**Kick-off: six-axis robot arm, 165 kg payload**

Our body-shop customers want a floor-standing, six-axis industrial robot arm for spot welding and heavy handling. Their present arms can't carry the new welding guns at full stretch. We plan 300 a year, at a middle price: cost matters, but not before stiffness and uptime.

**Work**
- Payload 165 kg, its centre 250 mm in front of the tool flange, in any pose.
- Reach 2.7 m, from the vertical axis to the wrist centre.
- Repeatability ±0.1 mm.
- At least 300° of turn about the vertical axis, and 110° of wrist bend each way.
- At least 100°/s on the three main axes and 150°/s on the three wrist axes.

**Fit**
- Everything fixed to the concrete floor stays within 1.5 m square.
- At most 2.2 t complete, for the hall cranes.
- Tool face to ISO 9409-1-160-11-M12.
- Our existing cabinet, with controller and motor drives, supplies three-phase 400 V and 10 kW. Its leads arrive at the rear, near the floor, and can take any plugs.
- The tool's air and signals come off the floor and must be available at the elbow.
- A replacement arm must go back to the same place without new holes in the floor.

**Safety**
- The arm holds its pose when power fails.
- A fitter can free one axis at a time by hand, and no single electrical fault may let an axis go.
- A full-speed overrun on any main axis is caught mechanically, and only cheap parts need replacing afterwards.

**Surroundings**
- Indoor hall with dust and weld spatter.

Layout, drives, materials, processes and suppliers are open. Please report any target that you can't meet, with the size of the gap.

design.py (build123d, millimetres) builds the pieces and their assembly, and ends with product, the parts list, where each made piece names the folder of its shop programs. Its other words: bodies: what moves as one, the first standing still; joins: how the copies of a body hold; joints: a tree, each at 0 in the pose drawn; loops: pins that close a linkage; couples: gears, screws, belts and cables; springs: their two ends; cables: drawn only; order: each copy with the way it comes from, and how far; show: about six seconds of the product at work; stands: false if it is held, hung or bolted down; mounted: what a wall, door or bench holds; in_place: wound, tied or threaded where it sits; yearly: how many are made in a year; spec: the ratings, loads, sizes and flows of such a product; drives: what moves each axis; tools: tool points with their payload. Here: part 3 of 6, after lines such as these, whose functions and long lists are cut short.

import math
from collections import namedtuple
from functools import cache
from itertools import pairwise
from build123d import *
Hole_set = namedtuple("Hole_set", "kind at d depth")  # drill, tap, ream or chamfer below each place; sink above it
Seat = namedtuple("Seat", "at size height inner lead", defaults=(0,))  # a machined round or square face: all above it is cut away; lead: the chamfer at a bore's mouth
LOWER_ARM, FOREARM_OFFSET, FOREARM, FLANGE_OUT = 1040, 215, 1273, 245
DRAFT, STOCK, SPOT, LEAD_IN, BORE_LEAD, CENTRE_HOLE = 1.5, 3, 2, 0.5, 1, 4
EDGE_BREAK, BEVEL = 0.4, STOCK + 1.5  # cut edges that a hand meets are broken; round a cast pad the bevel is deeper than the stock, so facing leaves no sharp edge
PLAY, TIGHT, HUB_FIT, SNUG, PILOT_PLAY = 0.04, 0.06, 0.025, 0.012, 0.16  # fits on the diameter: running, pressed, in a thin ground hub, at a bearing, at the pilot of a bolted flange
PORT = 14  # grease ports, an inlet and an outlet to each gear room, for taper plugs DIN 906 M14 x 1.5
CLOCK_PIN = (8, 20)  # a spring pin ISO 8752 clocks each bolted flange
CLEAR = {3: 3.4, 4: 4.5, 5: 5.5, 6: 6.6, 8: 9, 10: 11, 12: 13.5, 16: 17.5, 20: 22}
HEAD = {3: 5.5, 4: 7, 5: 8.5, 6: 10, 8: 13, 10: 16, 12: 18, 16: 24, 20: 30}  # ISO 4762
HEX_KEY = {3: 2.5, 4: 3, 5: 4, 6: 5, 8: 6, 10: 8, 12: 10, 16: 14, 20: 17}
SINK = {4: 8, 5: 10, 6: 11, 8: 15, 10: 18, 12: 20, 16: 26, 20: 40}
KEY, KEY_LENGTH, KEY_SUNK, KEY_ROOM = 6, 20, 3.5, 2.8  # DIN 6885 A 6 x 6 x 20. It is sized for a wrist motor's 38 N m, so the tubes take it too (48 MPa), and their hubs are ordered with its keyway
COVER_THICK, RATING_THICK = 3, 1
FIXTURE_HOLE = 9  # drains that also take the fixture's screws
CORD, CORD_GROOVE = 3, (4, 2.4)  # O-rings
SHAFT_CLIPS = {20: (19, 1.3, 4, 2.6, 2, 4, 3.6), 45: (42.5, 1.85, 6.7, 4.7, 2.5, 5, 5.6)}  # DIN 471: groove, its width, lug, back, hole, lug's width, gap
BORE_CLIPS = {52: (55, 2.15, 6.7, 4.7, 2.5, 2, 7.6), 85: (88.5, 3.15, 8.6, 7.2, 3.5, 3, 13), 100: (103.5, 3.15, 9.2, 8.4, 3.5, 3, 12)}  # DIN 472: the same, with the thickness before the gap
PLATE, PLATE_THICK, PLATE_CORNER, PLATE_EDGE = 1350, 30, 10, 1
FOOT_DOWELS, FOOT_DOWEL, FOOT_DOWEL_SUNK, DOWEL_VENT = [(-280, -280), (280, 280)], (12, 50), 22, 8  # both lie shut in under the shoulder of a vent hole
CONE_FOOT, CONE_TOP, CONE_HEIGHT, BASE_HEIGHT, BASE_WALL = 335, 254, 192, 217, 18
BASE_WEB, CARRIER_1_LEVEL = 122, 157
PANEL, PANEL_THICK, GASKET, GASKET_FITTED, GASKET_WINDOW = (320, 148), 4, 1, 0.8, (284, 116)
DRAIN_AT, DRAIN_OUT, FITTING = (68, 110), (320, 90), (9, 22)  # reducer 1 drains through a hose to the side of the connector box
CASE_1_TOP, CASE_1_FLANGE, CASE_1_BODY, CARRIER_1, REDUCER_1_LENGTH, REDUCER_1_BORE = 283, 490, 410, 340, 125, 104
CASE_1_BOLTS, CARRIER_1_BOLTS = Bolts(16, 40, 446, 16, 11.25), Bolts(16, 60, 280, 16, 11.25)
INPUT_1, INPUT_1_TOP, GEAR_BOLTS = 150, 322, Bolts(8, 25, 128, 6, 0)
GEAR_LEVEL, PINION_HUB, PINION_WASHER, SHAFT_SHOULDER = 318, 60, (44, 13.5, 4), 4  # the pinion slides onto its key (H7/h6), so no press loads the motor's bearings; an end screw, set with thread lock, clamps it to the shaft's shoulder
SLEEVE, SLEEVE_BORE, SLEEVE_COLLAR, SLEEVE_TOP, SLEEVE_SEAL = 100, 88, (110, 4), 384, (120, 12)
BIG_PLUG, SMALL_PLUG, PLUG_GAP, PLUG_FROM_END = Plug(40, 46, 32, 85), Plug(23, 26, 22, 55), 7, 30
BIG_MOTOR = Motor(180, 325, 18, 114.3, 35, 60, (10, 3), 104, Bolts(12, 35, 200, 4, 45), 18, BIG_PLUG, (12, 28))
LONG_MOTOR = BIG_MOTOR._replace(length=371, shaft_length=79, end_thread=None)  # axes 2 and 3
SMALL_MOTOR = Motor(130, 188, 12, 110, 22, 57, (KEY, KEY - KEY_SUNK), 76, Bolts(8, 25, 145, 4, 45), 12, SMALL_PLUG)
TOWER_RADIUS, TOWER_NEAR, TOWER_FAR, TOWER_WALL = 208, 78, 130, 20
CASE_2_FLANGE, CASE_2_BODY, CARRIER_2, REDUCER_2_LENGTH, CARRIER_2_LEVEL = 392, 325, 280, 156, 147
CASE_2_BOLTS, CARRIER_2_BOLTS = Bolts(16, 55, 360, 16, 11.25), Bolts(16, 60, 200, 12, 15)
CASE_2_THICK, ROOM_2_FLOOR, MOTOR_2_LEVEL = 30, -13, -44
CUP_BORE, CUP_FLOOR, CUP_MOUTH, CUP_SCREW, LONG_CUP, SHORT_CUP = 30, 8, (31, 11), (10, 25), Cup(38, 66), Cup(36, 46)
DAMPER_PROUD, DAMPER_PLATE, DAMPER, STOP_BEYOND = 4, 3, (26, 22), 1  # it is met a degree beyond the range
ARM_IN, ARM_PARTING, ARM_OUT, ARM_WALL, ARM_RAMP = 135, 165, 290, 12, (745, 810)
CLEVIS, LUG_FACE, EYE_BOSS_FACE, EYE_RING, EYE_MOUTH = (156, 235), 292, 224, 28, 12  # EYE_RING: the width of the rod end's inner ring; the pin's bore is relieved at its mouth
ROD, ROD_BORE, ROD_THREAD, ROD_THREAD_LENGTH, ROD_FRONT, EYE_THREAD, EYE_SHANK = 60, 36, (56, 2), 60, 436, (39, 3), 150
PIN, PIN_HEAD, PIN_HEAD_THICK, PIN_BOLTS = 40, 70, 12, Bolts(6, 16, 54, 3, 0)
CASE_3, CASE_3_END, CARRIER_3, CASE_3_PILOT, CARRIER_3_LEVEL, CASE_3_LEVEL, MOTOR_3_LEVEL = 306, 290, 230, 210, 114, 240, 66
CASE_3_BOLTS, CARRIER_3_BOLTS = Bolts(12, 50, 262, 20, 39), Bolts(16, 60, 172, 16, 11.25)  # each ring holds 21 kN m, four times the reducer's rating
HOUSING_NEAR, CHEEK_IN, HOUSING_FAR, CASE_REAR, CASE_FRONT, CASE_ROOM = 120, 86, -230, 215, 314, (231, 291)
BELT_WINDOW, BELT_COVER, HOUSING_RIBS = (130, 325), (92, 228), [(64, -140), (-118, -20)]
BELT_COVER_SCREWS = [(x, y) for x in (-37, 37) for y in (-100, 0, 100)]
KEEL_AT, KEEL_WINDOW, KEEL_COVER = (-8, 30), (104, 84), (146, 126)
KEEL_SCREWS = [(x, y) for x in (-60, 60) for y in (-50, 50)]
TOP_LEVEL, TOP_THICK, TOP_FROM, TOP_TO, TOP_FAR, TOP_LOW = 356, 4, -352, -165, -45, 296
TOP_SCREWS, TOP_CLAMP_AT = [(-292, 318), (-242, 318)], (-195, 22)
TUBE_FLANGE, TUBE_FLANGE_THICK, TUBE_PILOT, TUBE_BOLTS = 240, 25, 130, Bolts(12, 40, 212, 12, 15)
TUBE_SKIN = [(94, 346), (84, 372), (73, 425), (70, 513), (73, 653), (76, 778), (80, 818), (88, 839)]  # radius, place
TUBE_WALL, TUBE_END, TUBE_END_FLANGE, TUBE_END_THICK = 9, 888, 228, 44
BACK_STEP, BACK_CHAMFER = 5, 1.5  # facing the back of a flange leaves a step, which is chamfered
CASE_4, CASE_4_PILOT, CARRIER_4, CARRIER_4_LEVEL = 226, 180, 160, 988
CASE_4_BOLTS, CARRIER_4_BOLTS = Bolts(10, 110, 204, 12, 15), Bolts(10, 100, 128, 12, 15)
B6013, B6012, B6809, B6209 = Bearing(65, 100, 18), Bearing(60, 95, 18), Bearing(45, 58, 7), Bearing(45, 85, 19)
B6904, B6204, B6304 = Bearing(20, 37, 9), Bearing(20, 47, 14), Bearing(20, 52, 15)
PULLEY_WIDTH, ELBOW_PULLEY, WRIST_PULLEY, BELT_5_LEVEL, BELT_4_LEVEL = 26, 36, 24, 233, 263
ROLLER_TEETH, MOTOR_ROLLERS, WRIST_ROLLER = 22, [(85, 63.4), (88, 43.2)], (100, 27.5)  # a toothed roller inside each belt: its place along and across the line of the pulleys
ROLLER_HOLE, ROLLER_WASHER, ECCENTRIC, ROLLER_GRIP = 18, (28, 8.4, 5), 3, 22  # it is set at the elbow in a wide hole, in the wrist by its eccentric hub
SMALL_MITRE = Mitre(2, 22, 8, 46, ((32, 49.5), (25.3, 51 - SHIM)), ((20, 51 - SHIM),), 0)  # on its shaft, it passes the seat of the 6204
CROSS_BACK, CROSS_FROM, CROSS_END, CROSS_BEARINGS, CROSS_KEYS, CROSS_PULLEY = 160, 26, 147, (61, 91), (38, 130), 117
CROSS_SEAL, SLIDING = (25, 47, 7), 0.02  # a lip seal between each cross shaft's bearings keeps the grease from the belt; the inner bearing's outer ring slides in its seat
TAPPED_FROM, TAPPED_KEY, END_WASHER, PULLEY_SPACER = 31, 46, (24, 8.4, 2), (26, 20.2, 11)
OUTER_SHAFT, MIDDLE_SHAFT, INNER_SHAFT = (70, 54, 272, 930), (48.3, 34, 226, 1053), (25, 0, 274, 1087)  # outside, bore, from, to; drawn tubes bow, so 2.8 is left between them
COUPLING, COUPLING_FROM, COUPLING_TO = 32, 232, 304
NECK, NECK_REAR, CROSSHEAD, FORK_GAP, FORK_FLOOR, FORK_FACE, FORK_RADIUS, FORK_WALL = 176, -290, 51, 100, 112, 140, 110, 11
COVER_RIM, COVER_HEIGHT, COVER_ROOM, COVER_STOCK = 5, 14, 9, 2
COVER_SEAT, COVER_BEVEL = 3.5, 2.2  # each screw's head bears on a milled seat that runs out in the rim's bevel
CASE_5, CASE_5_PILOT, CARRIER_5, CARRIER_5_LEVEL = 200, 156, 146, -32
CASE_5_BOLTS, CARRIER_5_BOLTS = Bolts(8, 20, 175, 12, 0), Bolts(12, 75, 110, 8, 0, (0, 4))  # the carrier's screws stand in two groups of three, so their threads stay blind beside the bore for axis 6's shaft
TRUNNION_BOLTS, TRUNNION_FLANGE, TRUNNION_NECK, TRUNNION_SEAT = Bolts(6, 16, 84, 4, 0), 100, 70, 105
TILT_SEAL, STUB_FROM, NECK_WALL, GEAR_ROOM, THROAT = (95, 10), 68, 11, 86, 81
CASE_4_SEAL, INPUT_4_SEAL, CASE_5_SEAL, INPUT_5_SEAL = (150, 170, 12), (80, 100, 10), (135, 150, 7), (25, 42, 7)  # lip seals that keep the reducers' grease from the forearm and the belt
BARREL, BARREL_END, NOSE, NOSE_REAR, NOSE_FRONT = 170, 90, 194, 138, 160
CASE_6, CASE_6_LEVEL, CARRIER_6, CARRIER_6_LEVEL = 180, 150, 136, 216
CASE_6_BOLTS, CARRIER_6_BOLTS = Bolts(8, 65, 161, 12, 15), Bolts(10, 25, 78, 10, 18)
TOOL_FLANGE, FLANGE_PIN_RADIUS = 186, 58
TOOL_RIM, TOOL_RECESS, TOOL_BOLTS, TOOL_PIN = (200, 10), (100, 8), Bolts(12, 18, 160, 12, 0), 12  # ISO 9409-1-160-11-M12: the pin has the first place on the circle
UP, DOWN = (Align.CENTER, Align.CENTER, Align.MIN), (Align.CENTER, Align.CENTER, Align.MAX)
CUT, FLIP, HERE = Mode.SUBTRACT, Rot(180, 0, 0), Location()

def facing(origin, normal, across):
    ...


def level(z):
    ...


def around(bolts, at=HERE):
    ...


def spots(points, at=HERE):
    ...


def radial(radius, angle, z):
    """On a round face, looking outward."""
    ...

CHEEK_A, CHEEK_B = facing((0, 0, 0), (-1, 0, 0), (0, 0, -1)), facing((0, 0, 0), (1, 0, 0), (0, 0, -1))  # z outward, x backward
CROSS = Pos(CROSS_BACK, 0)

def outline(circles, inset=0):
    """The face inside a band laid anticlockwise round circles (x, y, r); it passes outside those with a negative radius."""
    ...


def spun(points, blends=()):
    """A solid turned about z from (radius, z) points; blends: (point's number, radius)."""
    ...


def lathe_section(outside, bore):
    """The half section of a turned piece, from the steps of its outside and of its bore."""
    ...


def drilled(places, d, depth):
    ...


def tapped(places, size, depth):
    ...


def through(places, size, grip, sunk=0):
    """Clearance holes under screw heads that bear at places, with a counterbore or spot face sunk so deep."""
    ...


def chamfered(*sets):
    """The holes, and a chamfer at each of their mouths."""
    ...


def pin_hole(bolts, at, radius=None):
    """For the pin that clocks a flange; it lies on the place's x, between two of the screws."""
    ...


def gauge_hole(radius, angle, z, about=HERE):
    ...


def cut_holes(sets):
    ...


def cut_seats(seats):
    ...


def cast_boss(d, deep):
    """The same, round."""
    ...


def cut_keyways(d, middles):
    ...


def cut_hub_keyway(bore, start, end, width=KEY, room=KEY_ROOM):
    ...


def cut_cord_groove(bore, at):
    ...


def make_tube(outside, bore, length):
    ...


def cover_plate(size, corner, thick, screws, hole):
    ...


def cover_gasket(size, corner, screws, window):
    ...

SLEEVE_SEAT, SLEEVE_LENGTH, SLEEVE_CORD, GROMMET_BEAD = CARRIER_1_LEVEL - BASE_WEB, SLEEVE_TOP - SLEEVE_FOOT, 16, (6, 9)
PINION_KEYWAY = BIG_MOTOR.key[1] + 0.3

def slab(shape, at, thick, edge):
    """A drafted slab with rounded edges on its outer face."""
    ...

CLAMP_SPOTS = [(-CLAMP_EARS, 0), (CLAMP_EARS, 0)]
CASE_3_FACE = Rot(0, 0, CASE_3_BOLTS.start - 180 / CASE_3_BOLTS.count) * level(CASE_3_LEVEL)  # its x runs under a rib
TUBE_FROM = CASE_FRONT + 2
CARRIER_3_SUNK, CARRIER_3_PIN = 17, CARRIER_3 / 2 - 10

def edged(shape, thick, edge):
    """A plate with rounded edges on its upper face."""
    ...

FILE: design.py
@cache
def make_belt_cover():
    return cover_plate(BELT_COVER, 10, COVER_THICK, BELT_COVER_SCREWS, CLEAR[6])


@cache
def make_keel_cover():
    return cover_plate(KEEL_COVER, 10, COVER_THICK, KEEL_SCREWS, CLEAR[6])


@cache
def make_belt_gasket():
    return cover_gasket(BELT_COVER, 10, BELT_COVER_SCREWS, (CASE_ROOM[1] - CASE_ROOM[0] - 6, BELT_WINDOW[1] - BELT_WINDOW[0]))


@cache
def make_keel_gasket():
    return cover_gasket(KEEL_COVER, 10, KEEL_SCREWS, KEEL_WINDOW)


TOP_CLAMP = facing((TOP_CLAMP_AT[0], TOP_LEVEL, TOP_CLAMP_AT[1]), (0, 1, 0), (0, 0, 1))


@cache
def make_top_bracket():
    with BuildPart() as bracket:
        with BuildSketch(Plane.YZ.offset(TOP_FROM)) as section:
            out, under = HOUSING_NEAR + TOP_THICK, TOP_LEVEL - TOP_THICK
            Polygon((TOP_LOW, HOUSING_NEAR), (under, HOUSING_NEAR), (under, TOP_FAR), (TOP_LEVEL, TOP_FAR), (TOP_LEVEL, out), (TOP_LOW, out), align=None)
            fillet(section.vertices().sort_by_distance((under, HOUSING_NEAR, 0))[0], TOP_THICK)
            fillet(section.vertices().sort_by_distance((TOP_LEVEL, out, 0))[0], 2 * TOP_THICK)
        extrude(amount=TOP_TO - TOP_FROM, dir=(1, 0, 0))
        cut_holes([drilled(spots(TOP_SCREWS, level(out)), CLEAR[8], TOP_THICK), drilled(spots(CLAMP_SPOTS, TOP_CLAMP), CLEAR[6], TOP_THICK)])
    return bracket.part


# ---------------------------------------------------------------- forearm and its shafts

TUBE_PILOT_FROM, TUBE_FLANGE_TO, TUBE_END_FROM = TUBE_FROM - 10, TUBE_FROM + TUBE_FLANGE_THICK, TUBE_END - TUBE_END_THICK
TUBE_BEARING = TUBE_PILOT_FROM + 9
TUBE_CLIP = level(TUBE_BEARING) * FLIP
FOREARM_SEATS = [Seat(level(TUBE_PILOT_FROM) * FLIP, TUBE_FLANGE, STOCK, 0), Seat(level(TUBE_BEARING + B6013.width) * FLIP, B6013.outside - SNUG, TUBE_BEARING + B6013.width - TUBE_PILOT_FROM, 0, LEAD_IN),
                 Seat(TUBE_CLIP, *BORE_CLIPS[100][:2], 0),
                 Seat(level(TUBE_END), TUBE_END_FLANGE + 4, STOCK, 0), Seat(level(TUBE_END - 8), CASE_4_PILOT, 8, 0, LEAD_IN)]
TUBE_SCREW_SEAT, CASE_4_SCREW_SEAT = level(TUBE_FLANGE_TO), level(TUBE_END_FROM) * FLIP
FLANGE_BACKS = [Seat(at, TUBE_FLANGE + 4, BACK_STEP, bolts.pcd - SINK[bolts.size]) for at, bolts in ((TUBE_SCREW_SEAT, TUBE_BOLTS), (CASE_4_SCREW_SEAT, CASE_4_BOLTS))]
FOREARM_HOLES = [*through(around(TUBE_BOLTS, TUBE_SCREW_SEAT), 12, TUBE_FLANGE_THICK + 1), *through(around(CASE_4_BOLTS, CASE_4_SCREW_SEAT), 10, TUBE_END_THICK + 1),
                 pin_hole(TUBE_BOLTS, level(TUBE_FROM) * FLIP), pin_hole(CASE_4_BOLTS, level(TUBE_END)), gauge_hole(TUBE_END_FLANGE / 2, 0, TUBE_END - 26)]


def flowing(before, curve, after):
    """A solid turned about z whose section runs through the curve's points as one spline."""
    with BuildPart() as part:
        with BuildSketch(Plane.XZ):
            with BuildLine():
                Spline(*curve)
                Polyline(curve[-1], *after, *before, curve[0])
            make_face()
        revolve(axis=Axis.Z)
    return part.part


@cache
def forearm_body():
    rear, front = TUBE_FLANGE / 2, TUBE_END_FLANGE / 2
    return flowing([(0, TUBE_PILOT_FROM - STOCK), (TUBE_PILOT / 2 + STOCK, TUBE_PILOT_FROM - STOCK), (TUBE_PILOT / 2 + STOCK + 1, TUBE_FROM - STOCK - 4), (rear - BEVEL, TUBE_FROM - STOCK),
                    (rear, TUBE_FROM - STOCK + BEVEL), (rear, TUBE_FLANGE_TO - 1), (rear - 3, TUBE_FLANGE_TO + 2)], TUBE_SKIN,
                   [(front - 3, TUBE_END_FROM - 2), (front, TUBE_END_FROM + 1), (front, TUBE_END + STOCK - BEVEL), (front - BEVEL, TUBE_END + STOCK), (0, TUBE_END + STOCK)])

@cache
def forearm_rooms():
    seat, mouth = B6013.outside / 2 - STOCK, CASE_4_PILOT / 2 - STOCK
    return [flowing([(0, TUBE_FROM - 90), (seat, TUBE_FROM - 90), (seat, TUBE_FLANGE_TO)], [(r - TUBE_WALL - more, z) for (r, z), more in zip(TUBE_SKIN[1:-1], (4, 1, 0, 0, 1, 3))],
                    [(mouth - 13, TUBE_END_FROM - 3), (mouth - 1, TUBE_END_FROM + 10), (mouth - 1, TUBE_END - 20), (mouth - 8, TUBE_END - 15), (mouth - 8, TUBE_END - 8 + STOCK),
                     (mouth, TUBE_END - 8 + STOCK), (mouth, TUBE_END + 80), (0, TUBE_END + 80)])]


@cache
def make_forearm():
    with BuildPart() as forearm:
        add(forearm_body())
        add(forearm_rooms(), mode=CUT)
        pilot, rim = (TUBE_PILOT - PILOT_PLAY) / 2, TUBE_FLANGE / 2 + 2
        add(spun([(pilot - LEAD_IN - 10, TUBE_PILOT_FROM - 10), (rim, TUBE_PILOT_FROM - 10), (rim, TUBE_FROM), (pilot, TUBE_FROM), (pilot, TUBE_PILOT_FROM + LEAD_IN)]), mode=CUT)
        for at, outside, height, inner, _ in FLANGE_BACKS:
            with Locations(at):
                add(spun([(inner / 2, 0), (outside / 2, 0), (outside / 2, height), (inner / 2 - BACK_CHAMFER, height), (inner / 2, height - BACK_CHAMFER)]), mode=CUT)
        cut_seats(FOREARM_SEATS)
        cut_holes(FOREARM_HOLES)
    return forearm.part


CROSS_LEVEL = FOREARM - CROSS_BACK
MIDDLE_BEARING, INNER_BEARING = MIDDLE_SHAFT[3] - 26 - B6209.width, INNER_SHAFT[3] - 25 - B6904.width
OUTER_KEYS, MIDDLE_KEYS, INNER_KEYS = (290, 913), (246, 1040), (290, 1075)
OUTER_STEPS = ([(B6013.bore + SNUG, OUTER_SHAFT[2], TUBE_BEARING + B6013.width), (OUTER_SHAFT[0], TUBE_BEARING + B6013.width, TUBE_END - 7), (B6013.bore - PLAY, TUBE_END - 7, OUTER_SHAFT[3])],
               [(OUTER_SHAFT[1], *OUTER_SHAFT[2:])])
MIDDLE_CLIP = BELT_5_LEVEL - SHAFT_CLIPS[45][1]
MIDDLE_STEPS = ([(B6809.bore + SNUG, MIDDLE_SHAFT[2], MIDDLE_CLIP), (SHAFT_CLIPS[45][0], MIDDLE_CLIP, BELT_5_LEVEL), (B6809.bore + SNUG, BELT_5_LEVEL, BELT_4_LEVEL + B6809.width),
                 (MIDDLE_SHAFT[0], BELT_4_LEVEL + B6809.width, MIDDLE_BEARING), (B6209.bore + SNUG, MIDDLE_BEARING, MIDDLE_SHAFT[3])], [(MIDDLE_SHAFT[1], *MIDDLE_SHAFT[2:])])
INNER_STEPS = [(SMALL_MOTOR.shaft + HUB_FIT, INNER_SHAFT[2], COUPLING_TO), (INNER_SHAFT[0], COUPLING_TO, INNER_BEARING), (B6904.bore + SNUG, INNER_BEARING, INNER_SHAFT[3])], []
COUPLING_STEPS = [(COUPLING, COUPLING_FROM, COUPLING_TO)], [(SMALL_MOTOR.shaft, COUPLING_FROM, COUPLING_TO)]


def diameter_at(steps, z):
    return next(d for d, start, end in steps[0] if start <= z <= end)


def keyed_shaft(steps, keys):
    with BuildPart() as shaft:
        revolve(lathe_section(*steps), Axis.Z)
        for z in keys:
            cut_keyways(diameter_at(steps, z), [z])
    return shaft.part


@cache
def make_outer_shaft():
    return keyed_shaft(OUTER_STEPS, OUTER_KEYS)


@cache
def make_middle_shaft():
    return keyed_shaft(MIDDLE_STEPS, MIDDLE_KEYS)


@cache
def make_inner_shaft():
    return keyed_shaft(INNER_STEPS, INNER_KEYS)


@cache
def make_coupling():
    with BuildPart() as coupling:
        revolve(lathe_section(*COUPLING_STEPS), Axis.Z)
        cut_hub_keyway(SMALL_MOTOR.shaft, COUPLING_FROM, COUPLING_TO)
    return coupling.part


# ---------------------------------------------------------------- wrist

FORK = [(0, 0, FORK_RADIUS), (CROSS_BACK, 0, CROSSHEAD)]
FLANK = math.degrees(math.acos((FORK_RADIUS - CROSSHEAD) / CROSS_BACK))
RIM_PLACES = [Pos(CROSS_BACK * t, 0) * Rot(0, 0, angle) * Pos(FORK_RADIUS - FORK_WALL / 2 - t * (FORK_RADIUS - CROSSHEAD), 0)  # x points out of the rim
              for t, angle in [*((0, angle) for angle in (80, 130, 180, 230, 280)), (1, 0), *((t, side * FLANK) for t in (0.45, 1) for side in (-1, 1))]]
FORK_SCREWS = [(at.position.X, at.position.Y) for at in RIM_PLACES]
CHEEKS = [CHEEK_A, CHEEK_B]
CROSS_CLIP, CROSS_GROOVE = CROSS_BEARINGS[1] + B6304.width, CROSS_PULLEY + PULLEY_WIDTH
CROSS_SEAT, CROSS_MOUTH, CROSS_CORE, SPOT_LEVEL = B6204.outside + SLIDING, B6304.outside - SNUG, B6204.outside - 2 * STOCK, FORK_FLOOR - SPOT
ROLLER_SEAT, CASE_5_SCREW_SEAT = Pos(WRIST_ROLLER[0] + ECCENTRIC, WRIST_ROLLER[1], SPOT_LEVEL), level(SPOT_LEVEL - SPOT)
CARRIER_4_FACE = level(CARRIER_4_LEVEL - FOREARM) * FLIP
NECK_CLIP = level(MIDDLE_BEARING - FOREARM) * FLIP


def cross_seats(at):
    """A cross shaft goes in whole, gear first; its outer bearing pushes the lip seal home, and lies between a shoulder and a circlip."""
    return [Seat(at * level(CROSS_BEARINGS[1]), CROSS_MOUTH, FORK_FLOOR - CROSS_BEARINGS[1], CROSS_CORE, BORE_LEAD),
            Seat(at * level(CROSS_BEARINGS[0] - 8), CROSS_SEAT, CROSS_BEARINGS[1] - CROSS_BEARINGS[0] + 8, CROSS_CORE, LEAD_IN)]


WRIST_SEATS = [Seat(level(NECK_REAR) * FLIP, NECK + 4, STOCK, CARRIER_4 - 6), Seat(CARRIER_4_FACE, CARRIER_4, 5, THROAT - 6, BORE_LEAD),
               Seat(NECK_CLIP * level(-B6209.width), B6209.outside - SNUG, MIDDLE_BEARING + B6209.width - CARRIER_4_LEVEL, THROAT - 6, BORE_LEAD),
               Seat(NECK_CLIP * level(-B6209.width - 8), THROAT, 8, THROAT - 6), *(seat for cheek in CHEEKS for seat in cross_seats(cheek * CROSS)),
               Seat(CHEEK_A * level(FORK_GAP - 5), CASE_5_PILOT, FORK_FLOOR - FORK_GAP + 5, CASE_5_PILOT - 6),
               Seat(CHEEK_B * level(TRUNNION_SEAT), TRUNNION_FLANGE + 1, FORK_FLOOR - TRUNNION_SEAT, TRUNNION_NECK - 6),
               Seat(CHEEK_B * level(BARREL_END + 2), TRUNNION_NECK, TRUNNION_SEAT - BARREL_END - 2, TRUNNION_NECK - 6, BORE_LEAD)]
WRIST_GROOVES = [Seat(NECK_CLIP, *BORE_CLIPS[85][:2], B6209.outside), *(Seat(cheek * CROSS * level(CROSS_CLIP), *BORE_CLIPS[52][:2], B6304.outside) for cheek in CHEEKS),
                 Seat(CHEEK_A * level(FORK_GAP - 4), CASE_5 + 6, 4, CASE_5_PILOT), Seat(CHEEK_B * level(FORK_GAP - 8), TRUNNION_FLANGE + 10, 4, TRUNNION_NECK)]  # the last two face the fork's gap
CASE_5_MOUTH = Seat(CHEEK_A * level(FORK_GAP + 4) * FLIP, CASE_5_PILOT, 4, CASE_5_PILOT, BORE_LEAD)
WRIST_HOLES = [tapped(around(CARRIER_4_BOLTS, CARRIER_4_FACE), 10, 22), *(tapped(spots(FORK_SCREWS, cheek * level(FORK_FACE)), 5, 10) for cheek in CHEEKS),
               *through(around(CASE_5_BOLTS, CHEEK_A * CASE_5_SCREW_SEAT), 8, SPOT_LEVEL - FORK_GAP - 1, 2 * SPOT), tapped(around(TRUNNION_BOLTS, CHEEK_B * level(TRUNNION_SEAT)), 6, 13),
               Hole_set("sink", [cheek * ROLLER_SEAT for cheek in CHEEKS], 18, SPOT), tapped([cheek * ROLLER_SEAT for cheek in CHEEKS], 8, 13), pin_hole(CARRIER_4_BOLTS, CARRIER_4_FACE)]
WRIST_PORTS = [radial(NECK / 2, angle, -CROSS_BACK - 62) for angle in (-90, 90)]
WRIST_SIDE_HOLES = [*chamfered(tapped(WRIST_PORTS, PORT, NECK_WALL + 5)), gauge_hole(NECK / 2, -90, NECK_REAR + 15), gauge_hole(FORK_RADIUS, 90, FORK_FLOOR - 1, CHEEK_B)]


@cache
def wrist_body():
    with BuildPart() as wrist:
        add(spun([(0, NECK_REAR - STOCK), (NECK / 2, NECK_REAR - STOCK), (NECK / 2, -CROSS_BACK), (0, -CROSS_BACK)]))
        with BuildSketch(Plane.YZ):  # the neck is bevelled where the hand swings back
            for side in (-1, 1):
                Polygon((side * (CROSSHEAD - 4), 1 - CROSS_BACK), (side * (NECK / 2 + 6), -CROSS_BACK - 34), (side * (NECK / 2 + 6), 1 - CROSS_BACK), align=None)
        extrude(amount=NECK, both=True, mode=CUT)
        with Locations(CHEEK_B * CROSS):
            Cylinder(CROSSHEAD - 1, 2 * FORK_GAP + 8)
        for cheek in CHEEKS:
            with Locations(cheek * level(FORK_FACE + STOCK) * FLIP):
                add(edged(outline(FORK), FORK_FACE + STOCK - FORK_GAP - 1, 5))
        with Locations(CHEEK_A * level(FORK_GAP) * FLIP):
            add(cast_boss(CASE_5 + 4, STOCK))
        with Locations(CHEEK_B * level(FORK_GAP - 4 - STOCK)):
            Cone(TRUNNION_FLANGE / 2 + 2, TRUNNION_FLANGE / 2 + 8, 10, align=UP)
    return wrist.part


@cache
def wrist_rooms():
    """The room of the mitre gears, and the belts' pocket in each cheek."""
    way, room, mouth = THROAT / 2 - 2, GEAR_ROOM / 2, CARRIER_4 / 2 - STOCK
    with BuildPart() as gears:
        add(spun([(0, NECK_REAR - 50), (mouth, NECK_REAR - 50), (mouth, NECK_REAR + 2), (way, NECK_REAR + 2), (way, -CROSS_BACK - 80), (way + 12, -CROSS_BACK - 80), (way + 16, -CROSS_BACK - 92),
                  (NECK / 2 - NECK_WALL, -CROSS_BACK - 92), (NECK / 2 - NECK_WALL, -CROSS_BACK - 38), (room, -CROSS_BACK - 12), (room, -CROSS_BACK), (0, -CROSS_BACK)], [(6, 5), (7, 8), (8, 8)]))
        with Locations(CHEEK_B * CROSS):
            Cylinder(room + 0.5, 2 * CROSS_BEARINGS[0] - 10)
            Cylinder(CROSS_CORE / 2, 2 * FORK_FLOOR + 4)
    pockets = []
    for cheek, bore in zip(CHEEKS, (CASE_5_PILOT, TRUNNION_NECK)):
        with BuildPart() as pocket:
            extrude(cheek * level(FORK_FLOOR) * outline(FORK, FORK_WALL), amount=FORK_FACE - FORK_FLOOR + 20, dir=Plane(cheek).z_dir)
            with Locations(cheek * level(BARREL_END)):
                Cylinder(bore / 2 - STOCK, FORK_FLOOR - BARREL_END + 2, align=UP)
        pockets.append(pocket.part)
    return [gears.part, *pockets]


@cache
def make_wrist_body():
    with BuildPart() as wrist:
        add(wrist_body())
        add(wrist_rooms(), mode=CUT)
        with Locations(*[cheek * level(FORK_FACE) for cheek in CHEEKS]):
            Box(500, 300, STOCK, align=UP, mode=CUT)
        chamfer([edge for side in (0, -1) for edge in wrist.faces().sort_by(Axis.X)[side].outer_wire().edges()], EDGE_BREAK)
        cut_seats([*WRIST_SEATS, *WRIST_GROOVES, CASE_5_MOUTH])
        cut_holes(WRIST_HOLES + WRIST_SIDE_HOLES)
    return wrist.part


COVER_HOLES = [drilled(spots(FORK_SCREWS, level(COVER_RIM)), CLEAR[5], COVER_RIM)]


@cache
def cover_body():
    with BuildPart() as cover:
        extrude(level(-COVER_STOCK) * outline(FORK), amount=COVER_STOCK + COVER_RIM, dir=(0, 0, 1), taper=DRAFT)
        chamfer(cover.faces().sort_by(Axis.Z)[-1].edges(), COVER_BEVEL)
        add(slab(outline(FORK, FORK_WALL + 1), level(COVER_RIM - 1), COVER_HEIGHT - COVER_RIM + 1, 4))
    return cover.part


@cache
def cover_room():
    return slab(outline(FORK, FORK_WALL + 6), level(-10), 10 + COVER_ROOM, 3)


@cache
def make_wrist_cover():
    with BuildPart() as cover:
        add(cover_body())
        add(cover_room(), mode=CUT)
        split(bisect_by=Plane.XY)
        with BuildSketch(Plane.XY.offset(COVER_SEAT)):
            with Locations(*RIM_PLACES), Locations((FORK_WALL / 2, 0)):
                SlotCenterToCenter(FORK_WALL, SINK[5])
        extrude(amount=COVER_RIM, mode=CUT)
        cut_holes(COVER_HOLES)
    return cover.part


@cache
def make_wrist_gasket():
    with BuildPart() as gasket:
        with BuildSketch():
            add(outline(FORK))
            add(outline(FORK, FORK_WALL), mode=CUT)
            with Locations(*FORK_SCREWS):
                Circle(CLEAR[5] / 2, mode=CUT)
        extrude(amount=GASKET)
    return gasket.part


CARRIER_5_FACE = CHEEK_A * level(-CARRIER_5_LEVEL)
BARREL_FROM, TILT_BEARING = CARRIER_5_LEVEL - 4, BARREL_END - TILT_SEAL[1] - B6012.width
TILT_SEATS = [Seat(CHEEK_A * level(-BARREL_FROM), BARREL + 4, STOCK, CARRIER_5 - 6), Seat(CARRIER_5_FACE, CARRIER_5, 4, 72, BORE_LEAD),
              Seat(CHEEK_B * level(BARREL_END), BARREL + 4, STOCK, B6012.outside - 6), Seat(CHEEK_B * level(TILT_BEARING), B6012.outside - SNUG, BARREL_END - TILT_BEARING, B6012.outside - 6, BORE_LEAD),
              Seat(level(NOSE_FRONT), NOSE + 4, STOCK, CASE_6 - 6), Seat(level(CASE_6_LEVEL), CASE_6, NOSE_FRONT - CASE_6_LEVEL, 120, BORE_LEAD), *cross_seats(HERE)]
TILT_GROOVES = [Seat(level(CROSS_CLIP), *BORE_CLIPS[52][:2], B6304.outside)]
TILT_HOLES = [tapped(around(CARRIER_5_BOLTS, CARRIER_5_FACE), 12, 21), tapped(around(CASE_6_BOLTS, level(CASE_6_LEVEL)), 8, 16),
              pin_hole(CARRIER_5_BOLTS, CARRIER_5_FACE), pin_hole(CASE_6_BOLTS, level(CASE_6_LEVEL))]
TILT_PORTS = [facing((24, -BARREL / 2, 0), (0, -1, 0), (1, 0, 0)), facing((0, 77, 118.8), (0, 24, -25), (1, 0, 0))]  # the inlets of reducer 5 and, in the nose's cone, of reducer 6
TILT_SIDE_HOLES = [tapped(TILT_PORTS[:1], PORT, 18), tapped(TILT_PORTS[1:], PORT, 20), gauge_hole(BARREL / 2, 90, 50, CHEEK_B), gauge_hole(NOSE / 2, 0, CASE_6_LEVEL - 4)]


@cache
def tilt_body():
    with BuildPart() as housing:
        add(spun([(0, 40), (56, 40), (56, 96), (72, 114), (NOSE / 2, NOSE_REAR), (NOSE / 2, NOSE_FRONT + STOCK), (0, NOSE_FRONT + STOCK)], [(2, 12), (4, 6)]))
        with Locations(CHEEK_A * level(-BARREL_FROM - 1)):  # room for reducer 5
            Cylinder(CASE_5 / 2 + 3, FORK_GAP, align=UP, mode=CUT)
        with Locations(CHEEK_B):
            add(spun([(0, BARREL_FROM - STOCK), (BARREL / 2, BARREL_FROM - STOCK), (BARREL / 2, BARREL_END - 16), (BARREL / 2 - 22, BARREL_END + STOCK), (0, BARREL_END + STOCK)], [(2, 12)]))
    return housing.part


@cache
def tilt_rooms():
    """The room of the last mitre pair and the way to reducer 6."""
    seat, mouth, gear = B6012.outside / 2 - STOCK, CARRIER_5 / 2 - STOCK, SMALL_MITRE.outside / 2 + 2
    with BuildPart() as room:
        with Locations(CHEEK_B):
            add(spun([(0, BARREL_FROM - 30), (mouth, BARREL_FROM - 30), (mouth, CARRIER_5_LEVEL - 2), (38, CARRIER_5_LEVEL - 2), (38, CARRIER_5_LEVEL + 5), (43, CARRIER_5_LEVEL + 9), (44, -2), (BARREL / 2 - 13, 0),
                      (BARREL / 2 - 13, TILT_BEARING + 4), (seat + 14, TILT_BEARING + 4), (seat + 10, TILT_BEARING - 5), (seat, TILT_BEARING - 5), (seat, BARREL_END + 30), (0, BARREL_END + 30)], [(7, 6), (8, 6), (9, 3)]))
        with Locations(level(CROSS_BEARINGS[0] - 7)):  # the boss of the bearings stays
            Cylinder(B6304.outside / 2 + 8, 40, align=UP, mode=CUT)
        add(spun([(0, 0), (28, 0), (28, 28), (gear, 32), (gear, CROSS_BEARINGS[0] - 7), (CROSS_CORE / 2, CROSS_BEARINGS[0] - 7), (CROSS_CORE / 2, FORK_FLOOR), (46, FORK_FLOOR), (62, NOSE_REAR - 6), (62, CASE_6_LEVEL + STOCK), (CASE_6 / 2 - STOCK, CASE_6_LEVEL + STOCK),
                  (CASE_6 / 2 - STOCK, NOSE_FRONT + 40), (0, NOSE_FRONT + 40)]))
    return [room.part]


@cache
def make_tilt_housing():
    with BuildPart() as housing:
        add(tilt_body())
        add(tilt_rooms(), mode=CUT)
        cut_seats(TILT_SEATS + TILT_GROOVES)
        cut_holes(TILT_HOLES + TILT_SIDE_HOLES)
    return housing.part


JOURNAL = B6204.bore + SNUG
SHAFT_END = [(SHAFT_CLIPS[20][0], CROSS_GROOVE, CROSS_GROOVE + SHAFT_CLIPS[20][1]), (JOURNAL, CROSS_GROOVE + SHAFT_CLIPS[20][1], CROSS_END)]
CROSS_STEPS = [(JOURNAL, CROSS_FROM, CROSS_BEARINGS[0] + B6204.width), (CROSS_SEAL[0], CROSS_BEARINGS[0] + B6204.width, CROSS_BEARINGS[1]), (JOURNAL, CROSS_BEARINGS[1], CROSS_GROOVE), *SHAFT_END], []
TAPPED_STEPS = [(B6204.bore - SNUG, TAPPED_FROM, CROSS_BEARINGS[0] - 1), (JOURNAL, CROSS_BEARINGS[0] - 1, CROSS_BEARINGS[0] + B6204.width), *CROSS_STEPS[0][1:]], []
TAPPED_KEYS, TAPPED_HOLES = (TAPPED_KEY, CROSS_KEYS[1]), [tapped([level(TAPPED_FROM) * FLIP], 8, 20)]
STUB_COLLAR = FORK_GAP + 3 - INPUT_5_SEAL[2]
STUB_STEPS = [(JOURNAL, STUB_FROM, STUB_COLLAR), (INPUT_5_SEAL[0], STUB_COLLAR, CROSS_PULLEY), (JOURNAL, CROSS_PULLEY, CROSS_GROOVE), *SHAFT_END], []
STUB_KEYS = STUB_FROM + 14, CROSS_KEYS[1]


@cache
def make_cross_shaft():
    return keyed_shaft(CROSS_STEPS, CROSS_KEYS)


@cache
def make_tapped_cross_shaft():
    """The large mitre gear can't pass the bearings' seats: it slips on inside the wrist, and a screw from the other cheek draws it home."""
    with BuildPart() as shaft:
        add(keyed_shaft(TAPPED_STEPS, TAPPED_KEYS))
        cut_holes(TAPPED_HOLES)
    return shaft.part


@cache
def make_stub_shaft():
    return keyed_shaft(STUB_STEPS, STUB_KEYS)


TRUNNION_FROM, TRUNNION_SHOULDER, TRUNNION_CORD = CROSS_BEARINGS[0] - 4, TILT_BEARING + B6012.width, TRUNNION_SEAT - 7
TRUNNION_STEPS = ([(B6012.bore + SNUG, TRUNNION_FROM, TRUNNION_SHOULDER), (TRUNNION_NECK - PLAY, TRUNNION_SHOULDER, TRUNNION_CORD),
                   (TRUNNION_NECK - 2 * CORD_GROOVE[1], TRUNNION_CORD, TRUNNION_CORD + CORD_GROOVE[0]), (TRUNNION_NECK - PLAY, TRUNNION_CORD + CORD_GROOVE[0], TRUNNION_SEAT), (TRUNNION_FLANGE, TRUNNION_SEAT, FORK_FLOOR)],
                  [(CROSS_SEAT, TRUNNION_FROM, CROSS_BEARINGS[1]), (CROSS_MOUTH, CROSS_BEARINGS[1], CROSS_CLIP), (BORE_CLIPS[52][0], CROSS_CLIP, CROSS_CLIP + BORE_CLIPS[52][1]),
                   (CROSS_MOUTH, CROSS_CLIP + BORE_CLIPS[52][1], FORK_FLOOR)])
TRUNNION_HOLES = through(around(TRUNNION_BOLTS, level(FORK_FLOOR)), 6, FORK_FLOOR - TRUNNION_SEAT)


@cache
def make_wrist_trunnion():
    with BuildPart() as trunnion:
        revolve(lathe_section(*TRUNNION_STEPS), Axis.Z)
        cut_holes(TRUNNION_HOLES)
    return trunnion.part


RECESS_FLOOR = FLANGE_OUT - TOOL_RECESS[1]
FLANGE_STEPS = ([(TOOL_FLANGE, CARRIER_6_LEVEL - 3, FLANGE_OUT - TOOL_RIM[1]), (TOOL_RIM[0], FLANGE_OUT - TOOL_RIM[1], FLANGE_OUT)],
                [(CARRIER_6, CARRIER_6_LEVEL - 3, CARRIER_6_LEVEL), (50, CARRIER_6_LEVEL, RECESS_FLOOR), (TOOL_RECESS[0], RECESS_FLOOR, FLANGE_OUT)])
FLANGE_SCREW_SEAT, TOOL_PLACES = level(RECESS_FLOOR - 11), around(TOOL_BOLTS, level(FLANGE_OUT))
FLANGE_SINKS, FLANGE_SCREW_HOLES = through(around(CARRIER_6_BOLTS, FLANGE_SCREW_SEAT), 10, RECESS_FLOOR - 11 - CARRIER_6_LEVEL, 11)
FLANGE_HOLES = [FLANGE_SCREW_HOLES, *chamfered(FLANGE_SINKS, tapped(TOOL_PLACES[1:], TOOL_BOLTS.size, TOOL_BOLTS.length), Hole_set("ream", TOOL_PLACES[:1], TOOL_PIN, 13),
                                               drilled([Pos(FLANGE_PIN_RADIUS, 0, FLANGE_OUT)], CLOCK_PIN[0], FLANGE_OUT - CARRIER_6_LEVEL))]
FLANGE_SIDE_HOLES = [gauge_hole(TOOL_FLANGE / 2, 0, CARRIER_6_LEVEL + 6)]


@cache
def make_tool_flange():
    with BuildPart() as flange:
        revolve(lathe_section(*FLANGE_STEPS), Axis.Z)
        cut_holes(FLANGE_HOLES + FLANGE_SIDE_HOLES)
    return flange.part


# ---------------------------------------------------------------- bought: fasteners, bearings, seals

def cut_hexagon(across, top, deep):
    with Locations((0, 0, top)):
        add(hexagon(across, deep), mode=CUT)


@cache
def hexagon(across, deep):
    with BuildPart() as prism:
        with BuildSketch():
            RegularPolygon(across / 2, 6, major_radius=False)
        extrude(amount=-deep)
    return prism.part


@cache
def make_screw(size, length):
    head = HEAD[size] / 2
    with BuildPart() as screw:
        add(spun([(0, -length), (0.44 * size, -length), (size / 2, 0.06 * size - length), (size / 2, 0), (head, 0), (head, 0.9 * size), (head - 0.09 * size, size), (0, size)]))
        cut_hexagon(HEX_KEY[size], size, 0.55 * size)
    return screw.part


@cache
def make_set_screw(size, length):
    with BuildPart() as screw:
        add(spun([(0, -length), (size / 2 - 0.6, -length), (size / 2, 0.6 - length), (size / 2, 0), (0, 0)]))
        cut_hexagon(size / 2, 0, 0.55 * size)
    return screw.part


@cache
def make_anchor():
    """The part of a floor anchor that stands above the floor, with its washer and nut."""
    with BuildPart() as anchor:
        add(spun([(0, -PLATE_THICK), (10, -PLATE_THICK), (10, 0), (18.5, 0), (18.5, 3), (10, 3), (10, 30), (8.5, 32), (0, 32)]))
        with Locations((0, 0, 21)):
            add(hexagon(30, 18))
    return anchor.part


@cache
def make_nut(size, across, thick):
    with BuildPart() as nut:
        with Locations((0, 0, thick)):
            add(hexagon(across, thick))
        Hole(size / 2)
    return nut.part


@cache
def make_lock_nut():
    """M6, with a nylon insert."""
    with BuildPart() as nut:
        add(make_nut(6, 10, 5.2))
        with Locations(level(5.2)):
            add(make_tube(9.4, 6, 1.8))
    return nut.part


@cache
def make_dowel(d, length):
    return spun([(0, 0), (0.4 * d, 0), (d / 2, 0.1 * d), (d / 2, length - 0.1 * d), (0.4 * d, length), (0, length)])


@cache
def make_spring_pin():
    """About its middle, as driven in."""
    d, length = CLOCK_PIN
    with BuildPart() as pin:
        add(spun([(d / 2 - 1.5, -length / 2), (d / 2 - 0.5, -length / 2), (d / 2, 1.8 - length / 2), (d / 2, length / 2 - 1.8), (d / 2 - 0.5, length / 2), (d / 2 - 1.5, length / 2)]))
        Box(d, 1, length, align=(Align.MIN, Align.CENTER, Align.CENTER), mode=CUT)
    return pin.part


@cache
def make_damper():
    plate, (foot, tip), top = (CUP_MOUTH[0] - PILOT_PLAY) / 2, DAMPER, CUP_MOUTH[1] + DAMPER_PROUD
    return spun([(0, 0), (plate, 0), (plate, DAMPER_PLATE), (foot / 2, DAMPER_PLATE), (tip / 2, top), (0, top)], [(4, 2)])


@cache
def make_drain_fitting():
    long, height = FITTING
    with BuildPart() as fitting:
        add(spun([(0, -long), (PORT / 2 - 0.6, -long), (PORT / 2, 0.6 - long), (PORT / 2, 0), (8, 0), (8, height), (0, height)]))
        with Locations(level(6)):
            add(hexagon(17, 6))
        with Locations(level(height)):
            Hole(4)
            Hole(5, height - 4)
    return fitting.part


@cache
def make_drain_plug():
    """It closes a fixture's hole from inside the belts' case."""
    shank = (FIXTURE_HOLE + TIGHT) / 2
    return spun([(0, -12), (shank - 1, -12), (shank, -9), (shank, 0), (7, 0), (7, 2), (0, 2)])


@cache
def make_diamond_pin():
    """Above the floor plate it bears across y only, so the two dowels' holes needn't be exactly as far apart."""
    with BuildPart() as pin:
        add(make_dowel(*FOOT_DOWEL))
        with Locations(level(2)):
            Cylinder((FOOT_DOWEL[0] + HUB_FIT) / 2, FOOT_DOWEL_SUNK - 2, align=UP)
        with BuildSketch(Plane.XY.offset(FOOT_DOWEL_SUNK)):
            Circle(FOOT_DOWEL[0])
            Polygon((5, 0), (0, 8), (-5, 0), (0, -8), align=None, mode=CUT)
        extrude(amount=FOOT_DOWEL[1], mode=CUT)
    return pin.part


@cache
def make_shaft_circlip(shaft):
    groove, slot, lug, back, hole, wide, gap = SHAFT_CLIPS[shaft]
    inner, across = groove / 2, (gap + wide) / 2
    with BuildPart() as circlip:
        with BuildSketch() as flat:
            with Locations((0, 0.2 * back)):
                Circle(inner + 0.8 * back)
            with Locations((-across, -0.6 * inner), (across, -0.6 * inner)):
                Rectangle(wide, inner + lug, align=(Align.CENTER, Align.MAX))
            Circle(inner + lug, mode=Mode.INTERSECT)
            Circle(inner, mode=CUT)
            Rectangle(gap, inner + 2 * lug, align=(Align.CENTER, Align.MAX), mode=CUT)
            fillet(flat.vertices(), 0.15 * back)
            with Locations(*[(side * across, -math.sqrt((inner + lug - hole) ** 2 - across**2)) for side in (-1, 1)]):
                Circle(hole / 2, mode=CUT)
        extrude(amount=slot - 0.1)
    return circlip.part


@cache
def make_bore_circlip(bore):
    groove, slot, lug, back, hole, thick, gap = BORE_CLIPS[bore]
    outer = groove / 2
    reach, across = outer - lug + hole, gap / 2 + hole
    turn = math.asin(across / reach)
    with BuildPart() as circlip:
        with BuildSketch() as flat:
            Circle(outer + back)
            with Locations((0, -0.2 * back)):
                Circle(outer - 0.8 * back, mode=CUT)
            with Locations(Rot(0, 0, math.degrees(turn)) * Pos(-gap / 4, -outer)):
                Rectangle(2 * hole + gap / 2, 2 * lug)
            mirror(about=Plane.YZ)
            Circle(outer, mode=Mode.INTERSECT)
            Rectangle(gap, 2 * outer, align=(Align.CENTER, Align.MAX), mode=CUT)
            fillet(flat.vertices(), 0.2 * back)
            with Locations(*[(side * across, -reach * math.cos(turn)) for side in (-1, 1)]):
                Circle(hole / 2, mode=CUT)
        extrude(amount=thick)
    return circlip.part


@cache
def bearing_ring(bearing, inner):
    bore, outside, width = bearing
    wall = 0.16 * (outside - bore)
    with BuildPart() as ring:
        with BuildSketch(Plane.XZ):
            with Locations(((bore + wall if inner else outside - wall) / 2, width / 2)):
                RectangleRounded(wall, width, min(0.6, wall / 8))
            with Locations(((bore + outside) / 4, width / 2)):
                Circle(0.9 * wall + 0.02 * inner, mode=CUT if inner else Mode.ADD)
        revolve(axis=Axis.Z)
    return ring.part


def make_inner_ring(bearing):
    return bearing_ring(bearing, True)


def make_outer_ring(bearing):
    return bearing_ring(bearing, False)


def make_bush(bore, outside, length):
    return make_tube(outside, bore, length)


@cache
def make_o_ring(bore):
    with BuildPart() as ring:
        Torus((bore + CORD) / 2, CORD / 2)
    return ring.part


@cache
def make_shaft_seal(bore, outside, wide):
    """Its open side looks toward +z."""
    shaft, rim = bore / 2 - 0.1, (outside + TIGHT) / 2
    return spun([(shaft + 2, 1), (shaft + 4, 0), (rim, 0), (rim, wide), (rim - 2, wide), (rim - 2, 2.5), (shaft + 4, 2.5), (shaft + 4, wide - 3), (shaft + 1, wide - 2), (shaft, wide - 4)])


@cache
def make_sleeve_grommet():
    """It lines the sleeve's mouth; its bead lies in a groove."""
    bore, (top, low) = SLEEVE_BORE / 2, GROMMET_BEAD
    return spun([(bore - 2, -low - 3), (bore, -low - 3), (bore, -low), (bore + 0.8, -top - 0.8), (bore + 0.8, -top - 0.1), (bore, -top - 0.1), (bore, 0), (SLEEVE / 2, 0), (SLEEVE / 2, 4), (bore - 2, 4)], [(9, 3.5)])


@cache
def make_rod_end():
    """About its eye; the shank points to -z."""
    shank = EYE_THREAD[0] / 2
    with BuildPart() as eye:
        add(spun([(0, -EYE_SHANK), (shank - 2, -EYE_SHANK), (shank, 2 - EYE_SHANK), (shank, -58), (11, -40), (0, -40)]))
        Cylinder(46, 23, rotation=(0, 90, 0))
        Cylinder(26, EYE_RING, rotation=(0, 90, 0))
        Cylinder(PIN / 2, EYE_RING, rotation=(0, 90, 0), mode=CUT)
    return eye.part



def motor_section(motor):
    across = motor.bolts.pcd - HEAD[motor.bolts.size] - 4
    with BuildSketch() as section:
        Rectangle(motor.square, motor.square)
        Rectangle(across, across, rotation=45, mode=Mode.INTERSECT)
        fillet(section.vertices(), 6)
    return section.sketch


def brake_from(motor):
    return -0.75 * motor.length


def shaft_holes(motor):
    return [tapped([level(motor.shaft_length)], *motor.end_thread)] if motor.end_thread else []


def motor_sockets(motor):
    """Power, then signal: each a place and the size of its plug."""
    return [(facing((motor.square / 2, side * (other.body + PLUG_GAP) / 2, PLUG_FROM_END - motor.length), (1, 0, 0), (0, 0, 1)), plug)
            for side, plug, other in ((1, motor.power, SMALL_PLUG), (-1, SMALL_PLUG, motor.power))]


@cache
def make_stator(motor):
    with BuildPart() as stator:
        extrude(motor_section(motor), amount=brake_from(motor))
        with BuildSketch():
            RectangleRounded(motor.square, motor.square, 10)
        extrude(amount=-motor.flange)
        Cylinder((motor.spigot - PLAY) / 2, 3.5, align=UP)
        with Locations(level(-motor.flange - 16)):
            Cylinder(motor.rotor / 2 + 0.5, motor.length, align=DOWN, mode=CUT)
        Hole((motor.shaft + 5) / 2 + 0.05)
        cut_holes(through(around(motor.bolts), motor.bolts.size, motor.flange))
        if motor is not SMALL_MOTOR:
            cut_cord_groove(MOTOR_CORD, HERE)
    return stator.part


@cache
def make_brake(motor):
    with BuildPart() as brake:
        extrude(level(brake_from(motor)) * motor_section(motor), amount=-motor.length - brake_from(motor))
        for at, size in motor_sockets(motor):
            with Locations(at):
                Cylinder(size.thread / 2, 16)
        with Locations(level(brake_from(motor))):
            Cylinder(motor.rotor / 2 + 0.5, 14, align=DOWN, mode=CUT)
        Hole(motor.shaft / 2 + 0.05, motor.length)
    return brake.part


@cache
def make_encoder(motor):
    with BuildPart() as cap:
        extrude(level(-motor.length) * motor_section(motor), amount=-motor.cap)
        fillet(cap.faces().sort_by(Axis.Z)[0].edges(), 4)
        with Locations(level(-motor.length)):
            Cylinder(motor.shaft / 2 + 1, motor.cap - 4, align=DOWN, mode=CUT)
    return cap.part


@cache
def make_rotor(motor):
    rear, front, shaft = brake_from(motor), -motor.flange - 16.1, motor.shaft - PLAY
    steps = [(shaft, 5 - motor.length - motor.cap, rear - 13.9), (motor.rotor, rear - 13.9, rear - 4), (shaft, rear - 4, rear + 12), (motor.rotor, rear + 12, front),
             (motor.shaft + 5, front, SHAFT_SHOULDER), (motor.shaft - SNUG if motor.end_thread else shaft, SHAFT_SHOULDER, motor.shaft_length)]
    with BuildPart() as rotor:
        revolve(lathe_section(steps, []), Axis.Z)
        with BuildSketch(Plane.YZ):
            with Locations((0, motor.shaft_length / 2 + 6)):
                SlotOverall(motor.shaft_length - 18, motor.key[0], rotation=90)
        extrude(amount=motor.shaft / 2 + motor.key[1])
        cut_holes(shaft_holes(motor))
    return rotor.part


@cache
def make_motor_plug(size):
    """It stands on its socket along z; the lead leaves along +x."""
    socket, body, top, length = size.thread / 2, size.body / 2, size.out + size.body / 2, size.length
    with BuildPart() as plug:
        add(spun([(0, 8), (socket, 8), (socket, 1), (body, 1), (body, top), (0, top)], [(4, 6)]))
        with Locations(facing((0, 0, size.out), (1, 0, 0), (0, 0, 1))):
            add(spun([(0, 0), (body - 2, 0), (body - 2, length - 16), (body - 0.5, length - 16), (body - 0.5, length - 3), (body - 4, length), (0, length)]))
    return plug.part

Ring = namedtuple("Ring", "outside bore holes cord pin key inner_cord", defaults=([], None, None, None, None))  # cord: an O-ring's bore and face; key: a keyway's width and depth
FACE_1, FLANGE_1, CASE_1_SCREW_SEAT = PLATE_THICK + CARRIER_1_LEVEL, PLATE_THICK + BASE_HEIGHT + 3, level(CASE_1_TOP - 16) * FLIP
TOP_1, FLANGE_2, REAR_2 = FACE_1 + REDUCER_1_LENGTH, TOWER_NEAR + CASE_2_THICK, CARRIER_2_LEVEL - REDUCER_2_LENGTH
WAIST_4, REAR_4, FRONT_4, FRONT_6, PILOT_5 = (TUBE_END + 12, TUBE_END + 52), TUBE_END - 6, CARRIER_4_LEVEL - 7, CARRIER_6_LEVEL - 5, FORK_GAP + 4
CASE_4_SEAL_TO, INPUT_4_SEALS, SEALS_5_FROM = REAR_4 + CASE_4_SEAL[2], (REAR_4 + INPUT_4_SEAL[2], CARRIER_4_LEVEL - INPUT_4_SEAL[2]), PILOT_5 - CASE_5_SEAL[2]
CARRIER_4_SCREW_SEAT, CARRIER_5_SCREW_SEAT = level(CARRIER_4_LEVEL - 82) * FLIP, level(57 - CARRIER_5_LEVEL)
CASE_6_SCREW_SEAT, BIG_KEYWAY, SMALL_KEYWAY, MOTOR_CORD, GAP = level(FRONT_6 - 9), (BIG_MOTOR.key[0], PINION_KEYWAY), (KEY, KEY_ROOM), 120, 0.1
CASE_4_WAIST, INPUT_2_BORE = CASE_4 - 38, (MOTOR_2_LEVEL + 18, MOTOR_2_LEVEL + LONG_MOTOR.shaft_length + 5)
CASE_4_PORTS, CASE_5_PORT, CASE_6_PORT = [radial(CASE_4_WAIST / 2, angle, TUBE_END + 25) for angle in (0, 180)], radial(CASE_5 / 2, -90, 50), radial(CASE_6 / 2, 90, FRONT_6 - 11)
REDUCERS = {  # case, carrier and input of each cycloidal reducer; those that centre a motor's shaft or the trunnion have a close pilot
    1: (Ring([(CASE_1_BODY, FACE_1 + 13, FLANGE_1), (CASE_1_FLANGE, FLANGE_1, CASE_1_TOP), (CASE_1_BODY - PILOT_PLAY, CASE_1_TOP, TOP_1)], [(CARRIER_1 + GAP, FACE_1 + 13, TOP_1)],
             through(around(CASE_1_BOLTS, CASE_1_SCREW_SEAT), 16, 16, 17), (CASE_1_BODY + 3, level(CASE_1_TOP)), pin_hole(CASE_1_BOLTS, level(CASE_1_TOP))),
        Ring([(CARRIER_1 - PILOT_PLAY, FACE_1, TOP_1)], [(INPUT_1 + GAP, FACE_1, TOP_1)], [tapped(around(CARRIER_1_BOLTS, level(FACE_1) * FLIP), 16, 32)], (200, level(FACE_1) * FLIP),
             pin_hole(CARRIER_1_BOLTS, level(FACE_1) * FLIP)),
        Ring([(INPUT_1 - PLAY, FACE_1 + 5, INPUT_1_TOP)], [(REDUCER_1_BORE, FACE_1 + 5, INPUT_1_TOP)], [tapped(around(GEAR_BOLTS, level(INPUT_1_TOP)), 8, 16)])),
    2: (Ring([(CASE_2_BODY - PLAY, TOWER_NEAR - 38, TOWER_NEAR), (CASE_2_FLANGE, TOWER_NEAR, FLANGE_2), (CASE_2_BODY, FLANGE_2, ARM_IN - 5)], [(CARRIER_2 + GAP, TOWER_NEAR - 38, ARM_IN - 5)],
             through(around(CASE_2_BOLTS, level(FLANGE_2)), 16, CASE_2_THICK), (CASE_2_BODY + 4, level(TOWER_NEAR) * FLIP), pin_hole(CASE_2_BOLTS, level(TOWER_NEAR) * FLIP)),
        Ring([(CARRIER_2 - PILOT_PLAY, REAR_2, CARRIER_2_LEVEL)], [(60 + GAP, REAR_2, CARRIER_2_LEVEL)], [tapped(around(CARRIER_2_BOLTS, level(CARRIER_2_LEVEL)), 16, 30)], (150, level(CARRIER_2_LEVEL)),
             pin_hole(CARRIER_2_BOLTS, level(CARRIER_2_LEVEL))),
        Ring([(60, INPUT_2_BORE[0], ARM_IN)], [(LONG_MOTOR.shaft, *INPUT_2_BORE), (0, INPUT_2_BORE[1], ARM_IN)], key=BIG_KEYWAY)),
    3: (Ring([(CASE_3, HOUSING_NEAR + 2, CASE_3_LEVEL - 8), (CASE_3_END, CASE_3_LEVEL - 8, CASE_3_LEVEL), (CASE_3_PILOT - PILOT_PLAY, CASE_3_LEVEL, CASE_3_LEVEL + 6)],
             [(CARRIER_3 + GAP, HOUSING_NEAR + 2, CASE_3_LEVEL - 8), (170, CASE_3_LEVEL - 8, CASE_3_LEVEL + 6)],
             [tapped(around(CASE_3_BOLTS, level(CASE_3_LEVEL)), 12, 24)], (CASE_3_PILOT + 10, level(CASE_3_LEVEL)), pin_hole(CASE_3_BOLTS, CASE_3_FACE)),
        Ring([(CARRIER_3 - PLAY, CARRIER_3_LEVEL, CASE_3_LEVEL - 9)], [(60 + GAP, CARRIER_3_LEVEL, CASE_3_LEVEL - 9)], [tapped(around(CARRIER_3_BOLTS, level(CARRIER_3_LEVEL) * FLIP), 16, 33)],
             (130, level(CARRIER_3_LEVEL) * FLIP), pin_hole(CARRIER_3_BOLTS, level(CARRIER_3_LEVEL) * FLIP, CARRIER_3_PIN)),
        Ring([(60, CHEEK_IN, CASE_3_LEVEL - 12)], [(LONG_MOTOR.shaft, CHEEK_IN, 150), (0, 150, CASE_3_LEVEL - 12)], key=BIG_KEYWAY)),
    4: (Ring([(CASE_4_PILOT - PILOT_PLAY, REAR_4, TUBE_END), (CASE_4, TUBE_END, WAIST_4[0]), (CASE_4_WAIST, *WAIST_4), (CASE_4, WAIST_4[1], FRONT_4)],
             [(CASE_4_SEAL[1], REAR_4, CASE_4_SEAL_TO), (CARRIER_4 + GAP, CASE_4_SEAL_TO, FRONT_4)],
             [drilled(around(CASE_4_BOLTS, level(TUBE_END) * FLIP), CLEAR[10], 13), tapped(around(CASE_4_BOLTS, level(WAIST_4[1]) * FLIP), 10, 22), tapped(CASE_4_PORTS, PORT, 13)],
             (CASE_4_PILOT + 3, level(TUBE_END) * FLIP), pin_hole(CASE_4_BOLTS, level(TUBE_END) * FLIP)),
        Ring([(CASE_4_SEAL[0], REAR_4, CASE_4_SEAL_TO + 1), (CARRIER_4 - PILOT_PLAY, CASE_4_SEAL_TO + 1, CARRIER_4_LEVEL)],
             [(INPUT_4_SEAL[1], REAR_4, INPUT_4_SEALS[0]), (90 + GAP, *INPUT_4_SEALS), (INPUT_4_SEAL[1], INPUT_4_SEALS[1], CARRIER_4_LEVEL)],
             through(around(CARRIER_4_BOLTS, CARRIER_4_SCREW_SEAT), 10, 82, 24), (146, level(CARRIER_4_LEVEL)), pin_hole(CARRIER_4_BOLTS, level(CARRIER_4_LEVEL))),
        Ring([(INPUT_4_SEAL[0], REAR_4, INPUT_4_SEALS[0] + 1), (90, INPUT_4_SEALS[0] + 1, INPUT_4_SEALS[1] - 1), (INPUT_4_SEAL[0], INPUT_4_SEALS[1] - 1, CARRIER_4_LEVEL - 1)],
             [(B6013.bore, REAR_4, OUTER_SHAFT[3]), (OUTER_SHAFT[1], OUTER_SHAFT[3], CARRIER_4_LEVEL - 1)], key=SMALL_KEYWAY)),
    5: (Ring([(CASE_5, 6 - CARRIER_5_LEVEL, FORK_GAP), (CASE_5_PILOT - PILOT_PLAY, FORK_GAP, PILOT_5)], [(CARRIER_5 + GAP, 6 - CARRIER_5_LEVEL, SEALS_5_FROM), (CASE_5_SEAL[1], SEALS_5_FROM, PILOT_5)],
             [tapped(around(CASE_5_BOLTS, level(FORK_GAP)), 8, 16), tapped([CASE_5_PORT], PORT, 26)], (188, level(FORK_GAP))),
        Ring([(CARRIER_5 - PLAY, -CARRIER_5_LEVEL, SEALS_5_FROM - 1), (CASE_5_SEAL[0], SEALS_5_FROM - 1, PILOT_5)], [(40 + GAP, -CARRIER_5_LEVEL, SEALS_5_FROM), (INPUT_5_SEAL[1], SEALS_5_FROM, PILOT_5)],
             through(around(CARRIER_5_BOLTS, CARRIER_5_SCREW_SEAT), 12, 57, 15), (134, level(-CARRIER_5_LEVEL) * FLIP), pin_hole(CARRIER_5_BOLTS, level(-CARRIER_5_LEVEL) * FLIP),
             inner_cord=(84, level(-CARRIER_5_LEVEL) * FLIP)),
        Ring([(40, 40, STUB_COLLAR)], [(0, 40, STUB_FROM - 2), (B6204.bore, STUB_FROM - 2, STUB_COLLAR)], key=SMALL_KEYWAY)),
